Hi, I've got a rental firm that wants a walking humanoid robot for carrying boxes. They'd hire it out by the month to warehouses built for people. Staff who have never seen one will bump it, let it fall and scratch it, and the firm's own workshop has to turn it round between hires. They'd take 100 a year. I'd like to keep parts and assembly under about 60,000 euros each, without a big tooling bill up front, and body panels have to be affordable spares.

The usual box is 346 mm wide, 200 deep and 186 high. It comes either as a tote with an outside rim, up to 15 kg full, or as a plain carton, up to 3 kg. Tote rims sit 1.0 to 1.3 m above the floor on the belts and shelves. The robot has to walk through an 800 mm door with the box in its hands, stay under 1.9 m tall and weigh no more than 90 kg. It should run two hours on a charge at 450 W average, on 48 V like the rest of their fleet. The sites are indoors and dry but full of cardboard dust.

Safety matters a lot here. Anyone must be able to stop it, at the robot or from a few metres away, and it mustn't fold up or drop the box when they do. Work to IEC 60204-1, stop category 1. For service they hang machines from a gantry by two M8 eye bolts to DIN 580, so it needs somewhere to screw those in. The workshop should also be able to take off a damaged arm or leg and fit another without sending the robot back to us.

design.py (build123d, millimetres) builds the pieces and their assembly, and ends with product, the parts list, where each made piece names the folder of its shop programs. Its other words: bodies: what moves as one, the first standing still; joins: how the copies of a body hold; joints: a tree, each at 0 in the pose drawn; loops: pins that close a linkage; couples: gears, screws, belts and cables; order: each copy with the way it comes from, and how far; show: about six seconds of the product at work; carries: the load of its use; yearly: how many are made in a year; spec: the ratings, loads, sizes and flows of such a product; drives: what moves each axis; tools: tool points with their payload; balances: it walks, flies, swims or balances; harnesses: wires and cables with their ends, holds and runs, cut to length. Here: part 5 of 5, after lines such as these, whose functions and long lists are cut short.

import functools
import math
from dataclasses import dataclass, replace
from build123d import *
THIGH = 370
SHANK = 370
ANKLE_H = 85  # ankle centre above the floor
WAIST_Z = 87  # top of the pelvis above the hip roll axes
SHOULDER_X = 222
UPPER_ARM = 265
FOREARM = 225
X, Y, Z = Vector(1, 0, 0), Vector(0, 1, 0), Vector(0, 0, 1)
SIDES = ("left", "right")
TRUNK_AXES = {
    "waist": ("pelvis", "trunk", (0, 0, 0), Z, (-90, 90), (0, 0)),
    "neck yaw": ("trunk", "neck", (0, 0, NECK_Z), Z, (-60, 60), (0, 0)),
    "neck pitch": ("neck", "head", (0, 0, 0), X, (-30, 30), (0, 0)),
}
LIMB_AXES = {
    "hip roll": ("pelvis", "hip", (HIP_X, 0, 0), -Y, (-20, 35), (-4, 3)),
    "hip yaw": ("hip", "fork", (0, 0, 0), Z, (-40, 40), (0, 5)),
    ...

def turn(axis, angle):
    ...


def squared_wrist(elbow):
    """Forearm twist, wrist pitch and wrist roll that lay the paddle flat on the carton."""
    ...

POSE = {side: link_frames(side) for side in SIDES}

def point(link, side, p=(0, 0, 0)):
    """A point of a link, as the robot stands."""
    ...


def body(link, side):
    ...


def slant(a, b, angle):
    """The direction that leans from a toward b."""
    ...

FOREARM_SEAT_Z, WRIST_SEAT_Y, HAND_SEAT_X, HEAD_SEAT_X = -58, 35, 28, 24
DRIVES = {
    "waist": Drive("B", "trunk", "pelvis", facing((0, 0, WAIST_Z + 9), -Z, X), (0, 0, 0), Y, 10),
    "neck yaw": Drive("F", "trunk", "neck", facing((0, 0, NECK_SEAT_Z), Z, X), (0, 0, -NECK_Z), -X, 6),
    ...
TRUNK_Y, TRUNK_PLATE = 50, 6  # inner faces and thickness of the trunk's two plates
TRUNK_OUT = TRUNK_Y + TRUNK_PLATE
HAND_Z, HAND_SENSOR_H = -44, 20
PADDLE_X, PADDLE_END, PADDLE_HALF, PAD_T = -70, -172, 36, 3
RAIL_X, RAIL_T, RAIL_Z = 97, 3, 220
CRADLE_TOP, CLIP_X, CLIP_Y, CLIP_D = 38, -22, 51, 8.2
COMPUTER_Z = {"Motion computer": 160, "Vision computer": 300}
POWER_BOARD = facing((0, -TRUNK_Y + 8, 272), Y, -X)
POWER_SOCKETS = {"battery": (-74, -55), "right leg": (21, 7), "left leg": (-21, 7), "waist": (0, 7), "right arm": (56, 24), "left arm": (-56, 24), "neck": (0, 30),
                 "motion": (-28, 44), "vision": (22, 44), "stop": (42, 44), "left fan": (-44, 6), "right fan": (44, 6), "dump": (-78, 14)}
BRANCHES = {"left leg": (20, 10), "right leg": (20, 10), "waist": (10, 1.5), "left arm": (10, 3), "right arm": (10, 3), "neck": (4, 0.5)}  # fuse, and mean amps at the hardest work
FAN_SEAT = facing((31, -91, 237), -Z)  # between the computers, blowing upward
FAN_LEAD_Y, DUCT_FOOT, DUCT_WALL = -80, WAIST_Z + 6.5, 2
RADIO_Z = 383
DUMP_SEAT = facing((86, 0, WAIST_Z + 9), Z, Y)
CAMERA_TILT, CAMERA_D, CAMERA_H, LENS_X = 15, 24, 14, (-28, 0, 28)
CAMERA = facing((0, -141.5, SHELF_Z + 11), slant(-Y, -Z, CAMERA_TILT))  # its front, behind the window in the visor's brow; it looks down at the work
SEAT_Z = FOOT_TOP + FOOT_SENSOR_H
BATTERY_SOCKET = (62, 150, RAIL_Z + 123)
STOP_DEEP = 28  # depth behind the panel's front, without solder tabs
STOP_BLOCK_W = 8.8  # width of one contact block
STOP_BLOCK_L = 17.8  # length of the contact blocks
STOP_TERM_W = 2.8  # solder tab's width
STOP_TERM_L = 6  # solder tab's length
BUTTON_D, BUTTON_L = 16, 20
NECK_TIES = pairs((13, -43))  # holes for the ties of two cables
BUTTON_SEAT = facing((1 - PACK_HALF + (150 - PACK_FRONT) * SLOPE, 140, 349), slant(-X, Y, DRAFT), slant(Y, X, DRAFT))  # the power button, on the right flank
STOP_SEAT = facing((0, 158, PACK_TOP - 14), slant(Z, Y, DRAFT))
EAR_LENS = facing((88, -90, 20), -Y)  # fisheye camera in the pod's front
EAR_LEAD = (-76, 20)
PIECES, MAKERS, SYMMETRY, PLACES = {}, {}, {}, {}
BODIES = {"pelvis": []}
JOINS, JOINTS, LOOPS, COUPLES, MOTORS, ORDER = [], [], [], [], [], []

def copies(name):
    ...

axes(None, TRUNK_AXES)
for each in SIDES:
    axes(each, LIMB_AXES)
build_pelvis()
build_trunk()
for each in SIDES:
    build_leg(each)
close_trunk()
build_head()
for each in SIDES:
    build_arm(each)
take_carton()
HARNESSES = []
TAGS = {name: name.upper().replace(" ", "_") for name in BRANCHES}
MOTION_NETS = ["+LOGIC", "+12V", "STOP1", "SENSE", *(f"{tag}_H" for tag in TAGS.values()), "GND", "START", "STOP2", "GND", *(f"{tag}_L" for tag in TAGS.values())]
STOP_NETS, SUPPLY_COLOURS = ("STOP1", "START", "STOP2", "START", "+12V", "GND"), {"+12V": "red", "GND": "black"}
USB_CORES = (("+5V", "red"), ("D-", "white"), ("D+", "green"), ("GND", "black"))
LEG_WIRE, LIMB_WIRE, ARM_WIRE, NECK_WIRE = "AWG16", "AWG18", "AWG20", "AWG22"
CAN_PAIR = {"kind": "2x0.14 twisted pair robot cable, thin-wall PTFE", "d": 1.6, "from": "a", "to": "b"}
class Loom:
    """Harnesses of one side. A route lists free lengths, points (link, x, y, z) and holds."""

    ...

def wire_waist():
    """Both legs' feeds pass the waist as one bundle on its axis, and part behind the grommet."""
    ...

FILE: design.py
def wire_leg(side):
    w, leg = Loom(side), f"{side} leg"
    amps = BRANCHES[leg][1]
    w.bus("hip roll cable", w.driver("hip roll", "J1"), w.driver("hip yaw", "J2"),
          [*w.shaft("hip roll", 155), ("hip", 0, 54, 8), ("hip", 0, 54, 26), ("hip", -6, 52.5, 40), w.hold("by", "Cable clip", "hip", (CLIP_X, CLIP_Y, CRADLE_TOP + CLIP_D / 2 + 0.2), -X),
           65, ("hip", -48, 50, 44), ("hip", -57, 38, 45)], LEG_WIRE, 0.9 * amps, f"@{side} hip yaw drive")
    w.bus("hip yaw cable", w.driver("hip yaw", "J1", f"@{side} hip yaw drive"), w.driver("hip pitch", "J1"),
          [*w.shaft("hip yaw", 195), ("fork", 4, 0, -66), ("fork", 22, 0, -75), ("fork", 48, 0, -80), ("fork", 58, 0, -94), w.hold("tie", "Hip fork", "fork", (58.5, 0, -112), -Z),
           135, ("fork", 58.5, 0, -142), ("fork", 54, 0, -153), *w.shaft("hip pitch")], LEG_WIRE, 0.85 * amps, f"@{side} leg")
    w.bus("thigh cable", w.driver("hip pitch", "J2"), w.driver("knee", "J2"), [86, ("thigh", -41, 68, -37), ("thigh", -41, 71, -61), ("thigh", -41, 68, -85)], LEG_WIRE, 0.6 * amps, f"@{side} knee drive")
    w.bus("knee cable", w.driver("knee", "J1"), w.driver("inner ankle", "J1", f"@{side} inner ankle drive"),
          [*w.outlet("knee", 37), 150, ("thigh", -59, 0, -132), ("thigh", -55, 4, -178), ("thigh", -34, 20, -210), w.hold("tie", "Thigh frame", "thigh", (-23, 27, -240), -Z),
           60, w.hold("tie", "Thigh frame", "thigh", (-23, 16, -296), -Z),
           160, ("thigh", -46, 10, -322), ("thigh", -66, 0, -362), ("shank", -62, 0, -34), w.hold("tie", "Shank plate inner", "shank", (-50, 0, -60), -Z),
           135, ("shank", -60, 0, -76), ("shank", -63, 0, -92), *w.shaft("inner ankle")], LIMB_WIRE, 0.3 * amps, f"@{side} shank")
    w.bus("shank cable", w.driver("inner ankle", "J2"), w.driver("outer ankle", "J2"), [130, ("shank", 26, 50, -130), ("shank", 0, 55, -142.5), ("shank", -26, 50, -155)], LIMB_WIRE, 0.15 * amps, f"@{side} outer shank wall")
    sensor = w.socket(w.copy("Foot force sensor"), "Micro-Fit 2x2", "foot", (0, 0, SEAT_Z + 2 - ANKLE_H), Z, Y) | {"keyed": "by its place"}
    w.bus("foot cable", w.driver("outer ankle", "J1", f"@{side} outer ankle drive"), sensor,
          [*w.outlet("outer ankle", 15), 138, ("shank", -52, 0, -190), ("shank", -54, 0, -215), ("shank", -50, 0, -266), w.hold("tie", "Shank strut", "shank", (-36.4, 0, -305), slant(-Z, X, 12)),
           159, ("shank", -42, 0, -342), ("shank", -49, 0, -370), ("foot", -38, 0, -27), ("foot", -12, 0, -27)], LIMB_WIRE, 0.1, f"@{side} foot")


def round_bracket(w, joint, piece, top, length):
    """From a drive's output down its angle bracket, through the slot and along the foot, whose top is so far below the axis."""
    d = DRIVES[joint]
    out, face = d.seat.z_dir, d.out.origin.dot(d.out.z_dir) + d.unit.nose + d.thickness
    spots = [out * reach - Z * down for reach, down in ((face - 1.5, 7), (face - 7, top - 6), (8, top - 4))]
    return [(d.driven, *spots[0]), w.hold("tie", piece, d.driven, tuple(out * (face - 1) - Z * (top - 22)), -Z), length, *((d.driven, *p) for p in spots[1:])]


def wire_arm(side):
    w, arm = Loom(side), f"{side} arm"
    amps = BRANCHES[arm][1]
    w.bus("arm feed", w.power(arm), w.driver("shoulder pitch", "J2"), [100, ("trunk", 58, -8, 304), ("trunk", 64, 0, 335)], LIMB_WIRE, amps, "@neck plate", arm, None)
    w.bus("shoulder pitch cable", w.driver("shoulder pitch", "J1", f"@{side} shoulder plate"), w.driver("shoulder roll", "J2"),
          [*w.shaft("shoulder pitch", 130), ("shoulder", -60, 0, 0), ("shoulder", -51, 9, 0), w.hold("tie", "Shoulder bracket", "shoulder", (-51, 29, 2.6), Y), 20, ("shoulder", -50, 38, 1)], LIMB_WIRE, 0.75 * amps, f"@{side} shoulder roll drive", cover=None)
    w.bus("shoulder roll cable", w.driver("shoulder roll", "J1"), w.driver("arm twist", "J1", w.copy("Arm yoke")),
          [*w.shaft("shoulder roll", 110), *round_bracket(w, "shoulder roll", "Arm yoke", 47, 150), *w.shaft("arm twist")], ARM_WIRE, 0.6 * amps, f"@{side} arm")
    w.bus("upper arm cable", w.driver("arm twist", "J2"), w.driver("elbow", "J2"), [110, ("upper arm", -20, 36, -148), ("upper arm", -26, 30, -180), ("upper arm", -38, 24, -218)], ARM_WIRE, 0.5 * amps, f"@{side} elbow drive", cover=None)
    w.bus("elbow cable", w.driver("elbow", "J1"), w.driver("forearm twist", "J1", f"@{side} forearm twist drive"),
          [*w.shaft("elbow", 100), *round_bracket(w, "elbow", "Elbow link", 42, 150), *w.shaft("forearm twist")], ARM_WIRE, 0.3 * amps, f"@{side} forearm")
    w.bus("forearm cable", w.driver("forearm twist", "J2"), w.driver("wrist pitch", "J2"), [105, ("forearm", -37, 20, -143), ("forearm", -32, -6, -168), ("forearm", -28, -31, -193)], ARM_WIRE, 0.25 * amps, f"@{side} wrist pitch drive", cover=None)
    w.bus("wrist cable", w.driver("wrist pitch", "J1"), w.driver("wrist roll", "J2"),
          [*w.shaft("wrist pitch", 89), ("wrist", 0, 45.5, -7), w.hold("tie", "Wrist link", "wrist", (0, 46, -21), -Z), 70, ("wrist", 0, 44, -36), ("wrist", -15, 35, -39), ("wrist", -37, 28, -42)], ARM_WIRE, 0.15 * amps, f"@{side} wrist", cover=None)
    sensor = w.socket(w.copy("Wrist force sensor"), "lead", "hand", (0, 0, HAND_Z + 2), Z, Y)
    w.bus("hand cable", w.driver("wrist roll", "J1"), sensor, [*w.shaft("wrist roll", 84), *round_bracket(w, "wrist roll", "Hand bracket", 38, 60)], ARM_WIRE, 0.1, f"@{side} hand", cover=None)


def wire_trunk():
    w, rear, closed = Loom(None), -TRUNK_OUT, "Trunk rear plate-1"
    motion, vision = (f"{name}-1" for name in COMPUTER_Z)
    w.bus("waist feed", w.power("waist"), w.driver("waist", "J2"), [155, ("trunk", 4, 12, 272), ("trunk", 34, 42, 232), w.hold("tie", "Trunk rear plate", "trunk", (42, TRUNK_Y - 2.4, 183), slant(-Z, X, 60)) | {"after": closed}, 90, ("trunk", 76, 24, 180)], LIMB_WIRE, BRANCHES["waist"][1], "@neck plate", "waist", None)
    w.bus("neck feed", w.power("neck"), w.driver("neck yaw", "J2"), [105, ("trunk", 8, -6, 310), ("trunk", 40, 0, 338), ("trunk", 44, 0, 358)], NECK_WIRE, BRANCHES["neck"][1], closed, "neck", None)
    ties = [w.hold("tie", "Neck bracket", "neck", (HEAD_SEAT_X - 2, y * 17 / 13, z), way) | {"after": "@neck"} for (y, z), way in zip(NECK_TIES, (slant(Z, -Y, 25), slant(Z, Y, 10)))]
    w.bus("neck cable", w.driver("neck yaw", "J1", "@neck plate"), w.driver("neck pitch", "J2"),
          [166, *w.unit("neck yaw", (-3, 0, -60), (-1.8, 0, -50), (-1.8, 0, 6)), ("neck", 6, 6, -96), ("neck", 19, 14, -66), ties[1], 130, ("neck", 16, 22, -29), ("neck", 2, 18, -30), ("neck", -12, 2, -34), ("neck", -30, -24, -32), ("neck", -36, -43, -10)], NECK_WIRE, 0.3, "@neck pitch drive", cover=None)
    w.lay("battery lead", w.socket("Battery-1", "XT90", "trunk", BATTERY_SOCKET, -Y, X) | {"after": "Battery-1"}, w.power("battery"),
          [110, ("trunk", 68, 100, 343), ("trunk", 88, 64, 340), w.hold("tie", "Trunk rear plate", "trunk", (95, TRUNK_Y + 2, 316), -Z), 265, ("trunk", 100, 40, 260), ("trunk", 104, 6, 170), ("trunk", 88, -24, 146)], closed,
          wires=[["IN", "a.2", "b.2", "8 mm2 silicone red", 30], ["GND", "a.1", "b.1", "8 mm2 silicone black", 30]])
    lugs = {str(k): w.at("trunk", *DUMP_SEAT.from_local_coords((x, 0, 9.3))) for k, x in enumerate((-32, 32), 1)}
    w.lay("dump lead", w.power("dump"), w.socket("Dump resistor-1", "solder", "trunk", tuple(DUMP_SEAT.from_local_coords((0, 0, 18))), Z, Y) | {"pins": lugs},
          [105, ("trunk", 86, -8, 280), ("trunk", 112, -36, 252), w.hold("tie", "Trunk front plate", "trunk", (118, 2 - TRUNK_Y, 226), -Z), 150, ("trunk", 106, -26, 160), ("trunk", 88, -2, 136)], "@neck plate", wires=[["+DUMP", "a.1", "b.1", "AWG18 PTFE red", 1], ["DUMP", "a.2", "b.2", "AWG18 PTFE blue", 1]])
    sizes = {"+LOGIC": ("AWG22 silicone red", 0.6), "GND": ("AWG22 silicone black", 0.3)}
    w.lay("motion cable", w.power("motion"), w.socket(motion, "Micro-Fit 2x10", "trunk", (26, rear, 202), Y, -X), [170, ("trunk", 34, 4, 296), ("trunk", 36, 2, 250), ("trunk", 28, -24, 208)], "@neck plate",
          wires=[[net, f"a.{k}", f"b.{k}", *sizes.get(net, ("AWG26 PTFE grey", 0.05))] for k, net in enumerate(MOTION_NETS, 1) if not net.endswith(("_H", "_L"))],
          cables=[CAN_PAIR | {"cores": [[net, *[str(MOTION_NETS.index(net) + 1)] * 2, colour, 0.05] for net, colour in ((f"{tag}_H", "yellow"), (f"{tag}_L", "green"))]} for tag in TAGS.values()])
    w.lay("vision supply", w.power("vision"), w.socket(vision, "Micro-Fit 2x2", "trunk", (-22, rear, 338), Y, -X), [75, ("trunk", -22, -8, 328), ("trunk", -22, -24, 339)], "@neck plate",
          wires=[["+LOGIC", "a.1", "b.1", "AWG22 silicone red", 1.1], ["GND", "a.2", "b.2", "AWG22 silicone black", 1.1]])
    w.lay("network cable", w.socket(motion, "RJ45", "trunk", (-65, -71, 170), -X, Z), w.socket(vision, "RJ45", "trunk", (-65, -71, 280), -X, Z),
          [150, ("trunk", -112, -72, 186), ("trunk", -118, -74, 225), ("trunk", -112, -72, 264)], closed, cables=[{"kind": "slim Cat6 patch cable", "d": 3.8, "from": "a", "to": "b"}])
    w.lay("inertial unit cable", w.socket("Inertial unit-1", "JST GH 4", "trunk", (-85, 0, WAIST_Z + 25), Z, Y), w.socket(motion, "JST GH 4", "trunk", (-30, rear, 202), Y, X),
          [145, ("trunk", -80, -6, 160), ("trunk", -55, -24, 198), ("trunk", -34, -36, 202)], "@neck plate",
          wires=[[net, f"a.{k}", f"b.{k}", f"AWG28 silicone {colour}", 0.1] for k, (net, colour) in enumerate(USB_CORES, 1)])
    port = lambda w, by, x: w.socket("Depth camera-1", by, "head", tuple(CAMERA.from_local_coords((x, 0, -CAMERA_D))), -CAMERA.z_dir, X)
    lid = w.gripped("neck yaw", "lid")
    w.lay("camera cable", w.socket(vision, "DF11 2x5", "trunk", (0, rear, 334), Y, X) | {"fitted_in_place": True, "after": lid["by"]}, port(w, "USB-C", 0),
          [70, ("trunk", 1, -24, 333), ("trunk", 2, -6, 340), lid, 170, ("trunk", 2.1, 0, 385), ("trunk", 2.1, 0, 432), ("neck", 8, -4, -90), ties[0],
           225, ("head", 16, -42, 0), ("head", 6, -40, 50), ("head", 0, -40, 92), ("head", 0, -62, 114)], "@head",
          cables=[{"kind": "USB 3.2 torsion robot cable", "d": 3.4, "from": "a", "to": "b", "amps": 1.5}])
    tabs = {str(k): w.at("trunk", *STOP_SEAT.from_local_coords((x * STOP_BLOCK_W / 2, y * (STOP_BLOCK_L / 2 - 0.8 * STOP_TERM_W), -STOP_DEEP - STOP_TERM_L))) for k, (x, y) in enumerate(((-1, -1), (-1, 1), (1, -1), (1, 1)), 1)}
    button = w.socket("Stop button contacts-1", "solder", "trunk", tuple(STOP_SEAT.from_local_coords((0, 0, -STOP_DEEP - STOP_TERM_L))), -Z, X) | {"pins": tabs}
    pair = {"by": "JST SM 4", "at": w.at("trunk", -30, 112, 343), "row": w.way("trunk", X), "body": "trunk"}  # parts the pack cover from the trunk
    stop_wires = [[net, f"a.{k}", f"b.{k}", "AWG26 silicone yellow", 0.01] for k, net in enumerate(("BUTTON1", "START", "BUTTON2", "START"), 1)]
    w.lay("receiver cable", w.power("stop"), w.socket("Stop receiver-1", "JST PH 6", "trunk", (0, rear, RADIO_Z - 7), Y, X), [100, ("trunk", -40, -18, 326), ("trunk", -24, -28, 348), ("trunk", -6, -40, 370)], "@trunk front",
          wires=[[net, f"a.{k}", f"b.{k}", f"AWG26 silicone {SUPPLY_COLOURS.get(net, 'yellow')}", 0.1 if net in SUPPLY_COLOURS else 0.01] for k, net in enumerate(STOP_NETS, 1)])
    w.lay("stop cable", w.socket("Stop receiver-1", "JST PH 4", "trunk", (0, rear, RADIO_Z + 7), Y, X) | {"after": "@trunk front"}, pair | {"out": w.way("trunk", -Y), "mates": "stop lead.a"},
          [145, ("trunk", -12, -40, 390), ("trunk", -40, -22, 386), ("trunk", -48, 10, 378), ("trunk", -46, 38, 369), w.hold("tie", "Trunk rear plate", "trunk", (-32, TRUNK_Y - 1.6, 368), X) | {"after": closed},
           90, ("trunk", -14, 44, 362), ("trunk", -14, 62, 348), ("trunk", -28, 86, 343)], "Collar-1", wires=stop_wires)
    w.lay("stop lead", pair | {"out": w.way("trunk", Y), "mates": "stop cable.b"}, button, [110, ("trunk", -36, 160, 343), ("trunk", -22, 184, 342), ("trunk", -4, 168, 341)], "Collar-1", wires=stop_wires)
    w.lay("power button lead", w.socket("Power button-1", "lead", "trunk", tuple(BUTTON_SEAT.from_local_coords((0, 0, -BUTTON_L))), -BUTTON_SEAT.z_dir, Y), w.socket("Battery-1", "JST XH 2", "trunk", (-66, 118, RAIL_Z + 116), Z, X),
          [150, ("trunk", -72, 146, 350), ("trunk", -58, 168, 360), ("trunk", -52, 146, 374), ("trunk", -64, 121, 368)], "Collar-1", wires=[["WAKE", "a.1", "b.1", "AWG26 white", 0.01], ["WAKE_RETURN", "a.2", "b.2", "AWG26 black", 0.01]])
    for side in SIDES:
        w, fan = Loom(side), f"{side} fan"
        x, z = abs(POWER_SOCKETS[fan][0]), POWER_BOARD.origin.Z + POWER_SOCKETS[fan][1]
        level = FAN_SEAT.origin.Z - 7.5
        w.lay("fan lead", w.socket(w.copy("Fan"), "lead", "trunk", (FAN_SEAT.origin.X + 30, FAN_LEAD_Y, level), X, Y), w.power(fan),
              [150, ("trunk", 76, FAN_LEAD_Y + 2, level + 1), ("trunk", 96, -56, 244), ("trunk", 92, -28, 258), ("trunk", x + 14, -18, z - 8)], "@air duct", wires=[["+12V", "a.1", "b.1", "AWG26 red", 0.13], ["GND", "a.2", "b.2", "AWG26 black", 0.13]])
        w.lay("fisheye lead", w.socket(w.copy("Fisheye camera"), "lead", "head", (EAR_LENS.origin.X - 6, *EAR_LEAD), -X, Y), port(w, "JST GH 4", 16),
              [150, ("head", 50, -76, 23), ("head", 24, -76, 50), ("head", 16, -78, 84), ("head", 16, -90, 106)], f"@{side} ear",
              wires=[[net, f"a.{k}", f"b.{k}", f"AWG28 silicone {colour}", 0.1] for k, (net, colour) in enumerate(USB_CORES, 1)])


wire_trunk()
wire_waist()
for each in SIDES:
    wire_leg(each)
    wire_arm(each)


STRIDE, STEP_H = 130, 70
HELD_OUT = {"shoulder pitch": 36, "shoulder roll": 9, "elbow": -10}
SHOW = []


def stance(side, ahead, lifted=0, sway=0, toes_out=0):
    """Angles that put the ankle so far ahead of the hip, with the sole level."""
    drop = point("thigh", "left").Z - ANKLE_H - lifted - 2
    knee = 2 * math.degrees(math.acos(math.hypot(drop, ahead) / (THIGH + SHANK)))
    hip = math.degrees(math.atan2(ahead, drop)) + knee / 2
    return {(joint, side): a for joint, a in zip(LIMB_AXES, (sway, toes_out, hip, knee, knee - hip, -sway))}


def arms(out):
    """Angles that hold the carton out, from 0 (as it is carried) to 1, and keep the paddles flat on it."""
    pitch, roll, elbow = (POSE["left"][0][joint] + out * more for joint, more in HELD_OUT.items())
    link = lambda twist: Pos(SHOULDER_X, 0, 0) * turn(-X, pitch) * turn(-Y, roll) * turn(Z, twist) * Pos(0, 0, -UPPER_ARM) * turn(-X, elbow)
    twist = min((k / 20 for k in range(-1000, 0)), key=lambda t: abs((link(t) * Pos(0, 0, -FOREARM)).position.X - point("wrist", "left").X - 0.3))
    return {(joint, side): a for side in SIDES for joint, a in zip(list(LIMB_AXES)[6:], (pitch, roll, twist, elbow, *squared_wrist(link(twist))))}


def look(*angles):
    return {(joint, None): a for joint, a in zip(TRUNK_AXES, angles)}


for seconds, angles in ((0.4, stance("left", -STRIDE) | stance("right", STRIDE)),
                        (0.4, stance("left", 0, STEP_H, 3) | stance("right", 0, 0, -3)),
                        (0.4, stance("left", STRIDE) | stance("right", -STRIDE)),
                        (0.4, stance("left", 0, 0, -3) | stance("right", 0, STEP_H, 3, 8)),
                        (0.4, stance("left", 0, toes_out=12) | stance("right", 0, toes_out=12) | look(0, 35, 0)),
                        *((0.25, look(50 * k / 6, 35 - 35 * k / 6, 15 * k / 6) | arms(k / 6)) for k in range(1, 7)),
                        *((0.3, look(95 * k / 6 - 45, 35 * k / 6 - 35, 23 * k / 6 - 8) | arms(k / 6)) for k in range(5, -1, -1)),
                        (1.0, look(0, 0, 0) | {(joint, side): POSE[side][0][joint] for joint in LIMB_AXES for side in SIDES})):
    SHOW.append({"move": {body(joint, side): round(a - POSE[side or "left"][0][joint], 2) for (joint, side), a in angles.items()}, "seconds": seconds})
if __name__ == "__main__":
    assembly = Compound(children=[
        *copies("Pelvis block"),  # Pelvis block
        *copies("Dowel 5x12"),  # Dowel 5x12
        *copies("Pelvis rear plate"),  # Pelvis rear plate
        *copies("Grommet"),  # Grommet
        *copies("Drive housing B"),  # Drive housing B
        *copies("Stator B"),  # Stator B
        *copies("Lead sleeve B"),  # Lead sleeve B
        *copies("Bearing 30x37x4 outer ring"),  # Bearing 30x37x4 outer ring
        *copies("Bearing 30x37x4 inner ring"),  # Bearing 30x37x4 inner ring
        *copies("Bearing retainer B"),  # Bearing retainer B
        *copies("Rotor shaft B"),  # Rotor shaft B
        *copies("Rotor B"),  # Rotor B
        *copies("Bearing 20x27x4 outer ring"),  # Bearing 20x27x4 outer ring
        *copies("Bearing 20x27x4 inner ring"),  # Bearing 20x27x4 inner ring
        *copies("Brake B"),  # Brake B
        *copies("Brake disc B"),  # Brake disc B
        *copies("Output bearing outer ring B"),  # Output bearing outer ring B
        *copies("Circular spline B"),  # Circular spline B
        *copies("Output bearing inner ring B"),  # Output bearing inner ring B
        *copies("Flexspline B"),  # Flexspline B
        *copies("Wave generator B"),  # Wave generator B
        *copies("Screw M3x16"),  # Screw M3x16
        *copies("Output tube B"),  # Output tube B
        *copies("Rotor encoder ring B"),  # Rotor encoder ring B
        *copies("Output encoder ring B"),  # Output encoder ring B
        *copies("Driver board B"),  # Driver board B
        *copies("Drive cap B"),  # Drive cap B
        *copies("Screw M3x12"),  # Screw M3x12
        *copies("Socket seal A"),  # Socket seal A
        *copies("Screw M5x45"),  # Screw M5x45
        *copies("Screw M6x20"),  # Screw M6x20
        *copies("Pelvis front plate"),  # Pelvis front plate
        *copies("Hip cradle"),  # Hip cradle
        *copies("Screw M5x14"),  # Screw M5x14
        *copies("Cable clip"),  # Cable clip
        *copies("Screw M3x8"),  # Screw M3x8
        *copies("Cable bush 17"),  # Cable bush 17
        *copies("Cap lid B"),  # Cap lid B
        *copies("Hip trunnion"),  # Hip trunnion
        *copies("Screw M4x10"),  # Screw M4x10
        *copies("Bearing 50x65x7 outer ring"),  # Bearing 50x65x7 outer ring
        *copies("Bearing 50x65x7 inner ring"),  # Bearing 50x65x7 inner ring
        *copies("Apron"),  # Apron
        *copies("Trunk base"),  # Trunk base
        *copies("Inertial unit"),  # Inertial unit
        *copies("Dump resistor"),  # Dump resistor
        *copies("Screw M3x10"),  # Screw M3x10
        *copies("Screw M5x16"),  # Screw M5x16
        *copies("Trunk front plate"),  # Trunk front plate
        *copies("Motion computer"),  # Motion computer
        *copies("Screw M4x12"),  # Screw M4x12
        *copies("Vision computer"),  # Vision computer
        *copies("Stop receiver"),  # Stop receiver
        *copies("Screw M4x8"),  # Screw M4x8
        *copies("Spacer"),  # Spacer
        *copies("Power board"),  # Power board
        *copies("Screw M3x14"),  # Screw M3x14
        *copies("Screw M4x16"),  # Screw M4x16
        *copies("Air duct"),  # Air duct
        *copies("Fan"),  # Fan
        *copies("Screw 2.9x22"),  # Screw 2.9x22
        *copies("Aerial"),  # Aerial
        *copies("Shoulder plate"),  # Shoulder plate
        *copies("Drive housing D"),  # Drive housing D
        *copies("Stator D"),  # Stator D
        *copies("Lead sleeve D"),  # Lead sleeve D
        *copies("Bearing 25x32x4 outer ring"),  # Bearing 25x32x4 outer ring
        *copies("Bearing 25x32x4 inner ring"),  # Bearing 25x32x4 inner ring
        *copies("Bearing retainer D"),  # Bearing retainer D
        *copies("Rotor shaft D"),  # Rotor shaft D
        *copies("Rotor D"),  # Rotor D
        *copies("Bearing 15x21x4 outer ring"),  # Bearing 15x21x4 outer ring
        *copies("Bearing 15x21x4 inner ring"),  # Bearing 15x21x4 inner ring
        *copies("Brake D"),  # Brake D
        *copies("Brake disc D"),  # Brake disc D
        *copies("Output bearing outer ring D"),  # Output bearing outer ring D
        *copies("Circular spline D"),  # Circular spline D
        *copies("Output bearing inner ring D"),  # Output bearing inner ring D
        *copies("Flexspline D"),  # Flexspline D
        *copies("Wave generator D"),  # Wave generator D
        *copies("Dowel 4x10"),  # Dowel 4x10
        *copies("Output tube D"),  # Output tube D
        *copies("Rotor encoder ring D"),  # Rotor encoder ring D
        *copies("Output encoder ring D"),  # Output encoder ring D
        *copies("Driver board D"),  # Driver board D
        *copies("Drive cap D"),  # Drive cap D
        *copies("Socket seal D"),  # Socket seal D
        *copies("Screw M4x40"),  # Screw M4x40
        *copies("Cable bush 13"),  # Cable bush 13
        *copies("Cap lid D"),  # Cap lid D
        *copies("Screw M4x14"),  # Screw M4x14
        *copies("Spring pin"),  # Spring pin
        *copies("Neck plate"),  # Neck plate
        *copies("Lifting post"),  # Lifting post
        *copies("Screw M8x20"),  # Screw M8x20
        *copies("Drive housing F"),  # Drive housing F
        *copies("Stator F"),  # Stator F
        *copies("Lead sleeve F"),  # Lead sleeve F
        *copies("Bearing 17x23x4 outer ring"),  # Bearing 17x23x4 outer ring
        *copies("Bearing 17x23x4 inner ring"),  # Bearing 17x23x4 inner ring
        *copies("Bearing retainer F"),  # Bearing retainer F
        *copies("Rotor shaft F"),  # Rotor shaft F
        *copies("Rotor F"),  # Rotor F
        *copies("Bearing 10x15x4 outer ring"),  # Bearing 10x15x4 outer ring
        *copies("Bearing 10x15x4 inner ring"),  # Bearing 10x15x4 inner ring
        *copies("Output bearing outer ring F"),  # Output bearing outer ring F
        *copies("Circular spline F"),  # Circular spline F
        *copies("Output bearing inner ring F"),  # Output bearing inner ring F
        *copies("Flexspline F"),  # Flexspline F
        *copies("Wave generator F"),  # Wave generator F
        *copies("Screw M2.5x16"),  # Screw M2.5x16
        *copies("Dowel 3x8"),  # Dowel 3x8
        *copies("Output tube F"),  # Output tube F
        *copies("Rotor encoder ring F"),  # Rotor encoder ring F
        *copies("Output encoder ring F"),  # Output encoder ring F
        *copies("Driver board F"),  # Driver board F
        *copies("Drive cap F"),  # Drive cap F
        *copies("Screw M2.5x12"),  # Screw M2.5x12
        *copies("Socket seal E"),  # Socket seal E
        *copies("Screw M3x30"),  # Screw M3x30
        *copies("Neck yaw lid"),  # Neck yaw lid
        *copies("Trunk rear plate"),  # Trunk rear plate
        *copies("Battery rail"),  # Battery rail
        *copies("Clinch nut"),  # Clinch nut
        *copies("Screw M5x8"),  # Screw M5x8
        *copies("Hip fork"),  # Hip fork
        *copies("Screw M5x18"),  # Screw M5x18
        *copies("Thigh frame"),  # Thigh frame
        *copies("Thigh drive plate"),  # Thigh drive plate
        *copies("Screw M6x30"),  # Screw M6x30
        *copies("Drive housing A"),  # Drive housing A
        *copies("Stator A"),  # Stator A
        *copies("Lead sleeve A"),  # Lead sleeve A
        *copies("Bearing 30x42x7 outer ring"),  # Bearing 30x42x7 outer ring
        *copies("Bearing 30x42x7 inner ring"),  # Bearing 30x42x7 inner ring
        *copies("Bearing retainer A"),  # Bearing retainer A
        *copies("Rotor shaft A"),  # Rotor shaft A
        *copies("Rotor A"),  # Rotor A
        *copies("Brake A"),  # Brake A
        *copies("Brake disc A"),  # Brake disc A
        *copies("Output bearing outer ring A"),  # Output bearing outer ring A
        *copies("Pin ring A"),  # Pin ring A
        *copies("Output bearing inner ring A"),  # Output bearing inner ring A
        *copies("Cycloid discs A"),  # Cycloid discs A
        *copies("Eccentric A"),  # Eccentric A
        *copies("Carrier bearing outer ring A"),  # Carrier bearing outer ring A
        *copies("Carrier bearing inner ring A"),  # Carrier bearing inner ring A
        *copies("Output tube A"),  # Output tube A
        *copies("Rotor encoder ring A"),  # Rotor encoder ring A
        *copies("Output encoder ring A"),  # Output encoder ring A
        *copies("Driver board A"),  # Driver board A
        *copies("Screw M3x6"),  # Screw M3x6
        *copies("Hip pitch cap"),  # Hip pitch cap
        *copies("Screw M5x35"),  # Screw M5x35
        *copies("Knee driver board"),  # Knee driver board
        *copies("Drive cap A"),  # Drive cap A
        *copies("Shaft plug 17"),  # Shaft plug 17
        *copies("Knee crank"),  # Knee crank
        *copies("Knee pin"),  # Knee pin
        *copies("Knee sleeve"),  # Knee sleeve
        *copies("Screw M6x10"),  # Screw M6x10
        *copies("Shank strut"),  # Shank strut
        *copies("Ankle needle bearing"),  # Ankle needle bearing
        *copies("Shank plate inner"),  # Shank plate inner
        *copies("Drive housing C"),  # Drive housing C
        *copies("Bearing 25x37x7 outer ring"),  # Bearing 25x37x7 outer ring
        *copies("Bearing 25x37x7 inner ring"),  # Bearing 25x37x7 inner ring
        *copies("Bearing retainer C"),  # Bearing retainer C
        *copies("Rotor shaft C"),  # Rotor shaft C
        *copies("Output bearing outer ring C"),  # Output bearing outer ring C
        *copies("Pin ring C"),  # Pin ring C
        *copies("Output bearing inner ring C"),  # Output bearing inner ring C
        *copies("Cycloid discs C"),  # Cycloid discs C
        *copies("Eccentric C"),  # Eccentric C
        *copies("Carrier bearing outer ring C"),  # Carrier bearing outer ring C
        *copies("Carrier bearing inner ring C"),  # Carrier bearing inner ring C
        *copies("Output tube C"),  # Output tube C
        *copies("Screw M4x35"),  # Screw M4x35
        *copies("Ankle crank"),  # Ankle crank
        *copies("Screw M5x10"),  # Screw M5x10
        *copies("Knee clevis"),  # Knee clevis
        *copies("Screw M5x12"),  # Screw M5x12
        *copies("Shank plate outer"),  # Shank plate outer
        *copies("Shaft plug 13"),  # Shaft plug 13
        *copies("Outer ankle lid"),  # Outer ankle lid
        *copies("Shin guard"),  # Shin guard
        *copies("Screw 2.9x16"),  # Screw 2.9x16
        *copies("Foot plate"),  # Foot plate
        *copies("Foot force sensor"),  # Foot force sensor
        *copies("Screw M6x12"),  # Screw M6x12
        *copies("Shoe"),  # Shoe
        *copies("Screw 2.9x13"),  # Screw 2.9x13
        *copies("Sole"),  # Sole
        *copies("Ankle seat"),  # Ankle seat
        *copies("Ankle cross"),  # Ankle cross
        *copies("Ankle thrust washer"),  # Ankle thrust washer
        *copies("Ankle pin"),  # Ankle pin
        *copies("Screw M5x25"),  # Screw M5x25
        *copies("Ankle cap"),  # Ankle cap
        *copies("Screw M6x16"),  # Screw M6x16
        *copies("Ankle rod inner"),  # Ankle rod inner
        *copies("Rod end"),  # Rod end
        *copies("Rod end ball"),  # Rod end ball
        *copies("Jam nut"),  # Jam nut
        *copies("Ankle rod outer"),  # Ankle rod outer
        *copies("Knee axle"),  # Knee axle
        *copies("Knee lid"),  # Knee lid
        *copies("Knee disc"),  # Knee disc
        *copies("Knee hub"),  # Knee hub
        *copies("Knee rod"),  # Knee rod
        *copies("Needle bearing"),  # Needle bearing
        *copies("Thrust washer"),  # Thrust washer
        *copies("Knee pin washer"),  # Knee pin washer
        *copies("Button screw M6x12"),  # Button screw M6x12
        *copies("Screw M6x14"),  # Screw M6x14
        *copies("Hip pitch lid"),  # Hip pitch lid
        *copies("Blanking plug"),  # Blanking plug
        *copies("Fork cheek"),  # Fork cheek
        *copies("Wave washer"),  # Wave washer
        *copies("Thigh cover left"),  # Thigh cover left
        *copies("Standoff M4x25"),  # Standoff M4x25
        *copies("Thigh rear cover left"),  # Thigh rear cover left
        *copies("Thigh cover right"),  # Thigh cover right
        *copies("Thigh rear cover right"),  # Thigh rear cover right
        *copies("Chest"),  # Chest
        *copies("Standoff M4x65"),  # Standoff M4x65
        *copies("Battery"),  # Battery
        *copies("Back"),  # Back
        *copies("Collar"),  # Collar
        *copies("Standoff M4x12"),  # Standoff M4x12
        *copies("Pack cover"),  # Pack cover
        *copies("Stop button"),  # Stop button
        *copies("Stop button head"),  # Stop button head
        *copies("Stop button nut"),  # Stop button nut
        *copies("Stop button contacts"),  # Stop button contacts
        *copies("Power button"),  # Power button
        *copies("Power button nut"),  # Power button nut
        *copies("Neck bracket"),  # Neck bracket
        *copies("Neck sleeve"),  # Neck sleeve
        *copies("Shaft plug 9"),  # Shaft plug 9
        *copies("Cap lid F"),  # Cap lid F
        *copies("Head bracket"),  # Head bracket
        *copies("Depth camera"),  # Depth camera
        *copies("Visor"),  # Visor
        *copies("Camera window"),  # Camera window
        *copies("Camera gasket"),  # Camera gasket
        *copies("Helmet"),  # Helmet
        *copies("Ear panel left"),  # Ear panel left
        *copies("Fisheye camera"),  # Fisheye camera
        *copies("Ear panel right"),  # Ear panel right
        *copies("Shoulder bracket"),  # Shoulder bracket
        *copies("Shoulder roll driver board"),  # Shoulder roll driver board
        *copies("Upper arm bone"),  # Upper arm bone
        *copies("Drive housing E"),  # Drive housing E
        *copies("Stator E"),  # Stator E
        *copies("Lead sleeve E"),  # Lead sleeve E
        *copies("Bearing retainer E"),  # Bearing retainer E
        *copies("Rotor shaft E"),  # Rotor shaft E
        *copies("Rotor E"),  # Rotor E
        *copies("Bearing 12x18x4 outer ring"),  # Bearing 12x18x4 outer ring
        *copies("Bearing 12x18x4 inner ring"),  # Bearing 12x18x4 inner ring
        *copies("Brake E"),  # Brake E
        *copies("Brake disc E"),  # Brake disc E
        *copies("Output bearing outer ring E"),  # Output bearing outer ring E
        *copies("Circular spline E"),  # Circular spline E
        *copies("Output bearing inner ring E"),  # Output bearing inner ring E
        *copies("Flexspline E"),  # Flexspline E
        *copies("Wave generator E"),  # Wave generator E
        *copies("Output tube E"),  # Output tube E
        *copies("Rotor encoder ring E"),  # Rotor encoder ring E
        *copies("Output encoder ring E"),  # Output encoder ring E
        *copies("Driver board E"),  # Driver board E
        *copies("Drive cap E"),  # Drive cap E
        *copies("Screw M3x35"),  # Screw M3x35
        *copies("Arm yoke"),  # Arm yoke
        *copies("Cable bush 11"),  # Cable bush 11
        *copies("Cap lid E"),  # Cap lid E
        *copies("Forearm bone"),  # Forearm bone
        *copies("Drive housing G"),  # Drive housing G
        *copies("Stator G"),  # Stator G
        *copies("Lead sleeve G"),  # Lead sleeve G
        *copies("Rotor shaft G"),  # Rotor shaft G
        *copies("Brake G"),  # Brake G
        *copies("Brake disc G"),  # Brake disc G
        *copies("Output tube G"),  # Output tube G
        *copies("Rotor encoder ring G"),  # Rotor encoder ring G
        *copies("Driver board G"),  # Driver board G
        *copies("Elbow link"),  # Elbow link
        *copies("Wrist link left"),  # Wrist link left
        *copies("Cable bush 9"),  # Cable bush 9
        *copies("Hand bracket"),  # Hand bracket
        *copies("Wrist force sensor"),  # Wrist force sensor
        *copies("Paddle"),  # Paddle
        *copies("Paddle pad"),  # Paddle pad
        *copies("Wrist cover left"),  # Wrist cover left
        *copies("Forearm cover top"),  # Forearm cover top
        *copies("Forearm cover bottom"),  # Forearm cover bottom
        *copies("Upper arm cover inner left"),  # Upper arm cover inner left
        *copies("Upper arm cover outer left"),  # Upper arm cover outer left
        *copies("Shoulder cap left"),  # Shoulder cap left
        *copies("Wrist link right"),  # Wrist link right
        *copies("Wrist cover right"),  # Wrist cover right
        *copies("Upper arm cover inner right"),  # Upper arm cover inner right
        *copies("Upper arm cover outer right"),  # Upper arm cover outer right
        *copies("Shoulder cap right"),  # Shoulder cap right
        *copies("Carton"),  # Carton
    ])

product = {
    "name": "Box-carrying humanoid robot",
    "yearly": 100,
    "pieces": PIECES,
    "bodies": BODIES,
    "joins": JOINS,
    "joints": JOINTS,
    "loops": LOOPS,
    "couples": COUPLES,
    "drives": MOTORS,
    # 15 kg hang by a tote's rim on the paddles; by friction alone, pressing with 60 N, they hold a 3 kg carton three times over
    "tools": [{"on": f"Paddle-{k + 1}", "at": list(point("hand", side, (PADDLE_X, 0, -120))), "payload_kg": 7.5} for k, side in enumerate(SIDES)],
    "balances": True,
    "order": ORDER,
    "harnesses": HARNESSES,
    "show": SHOW,
    "carries": [{"on": ["Paddle-1", "Paddle-2"], "newtons": 150}],
    "spec": {"grams": 76000, "volts": 48, "watts": 450, "run_hours": 2},
}
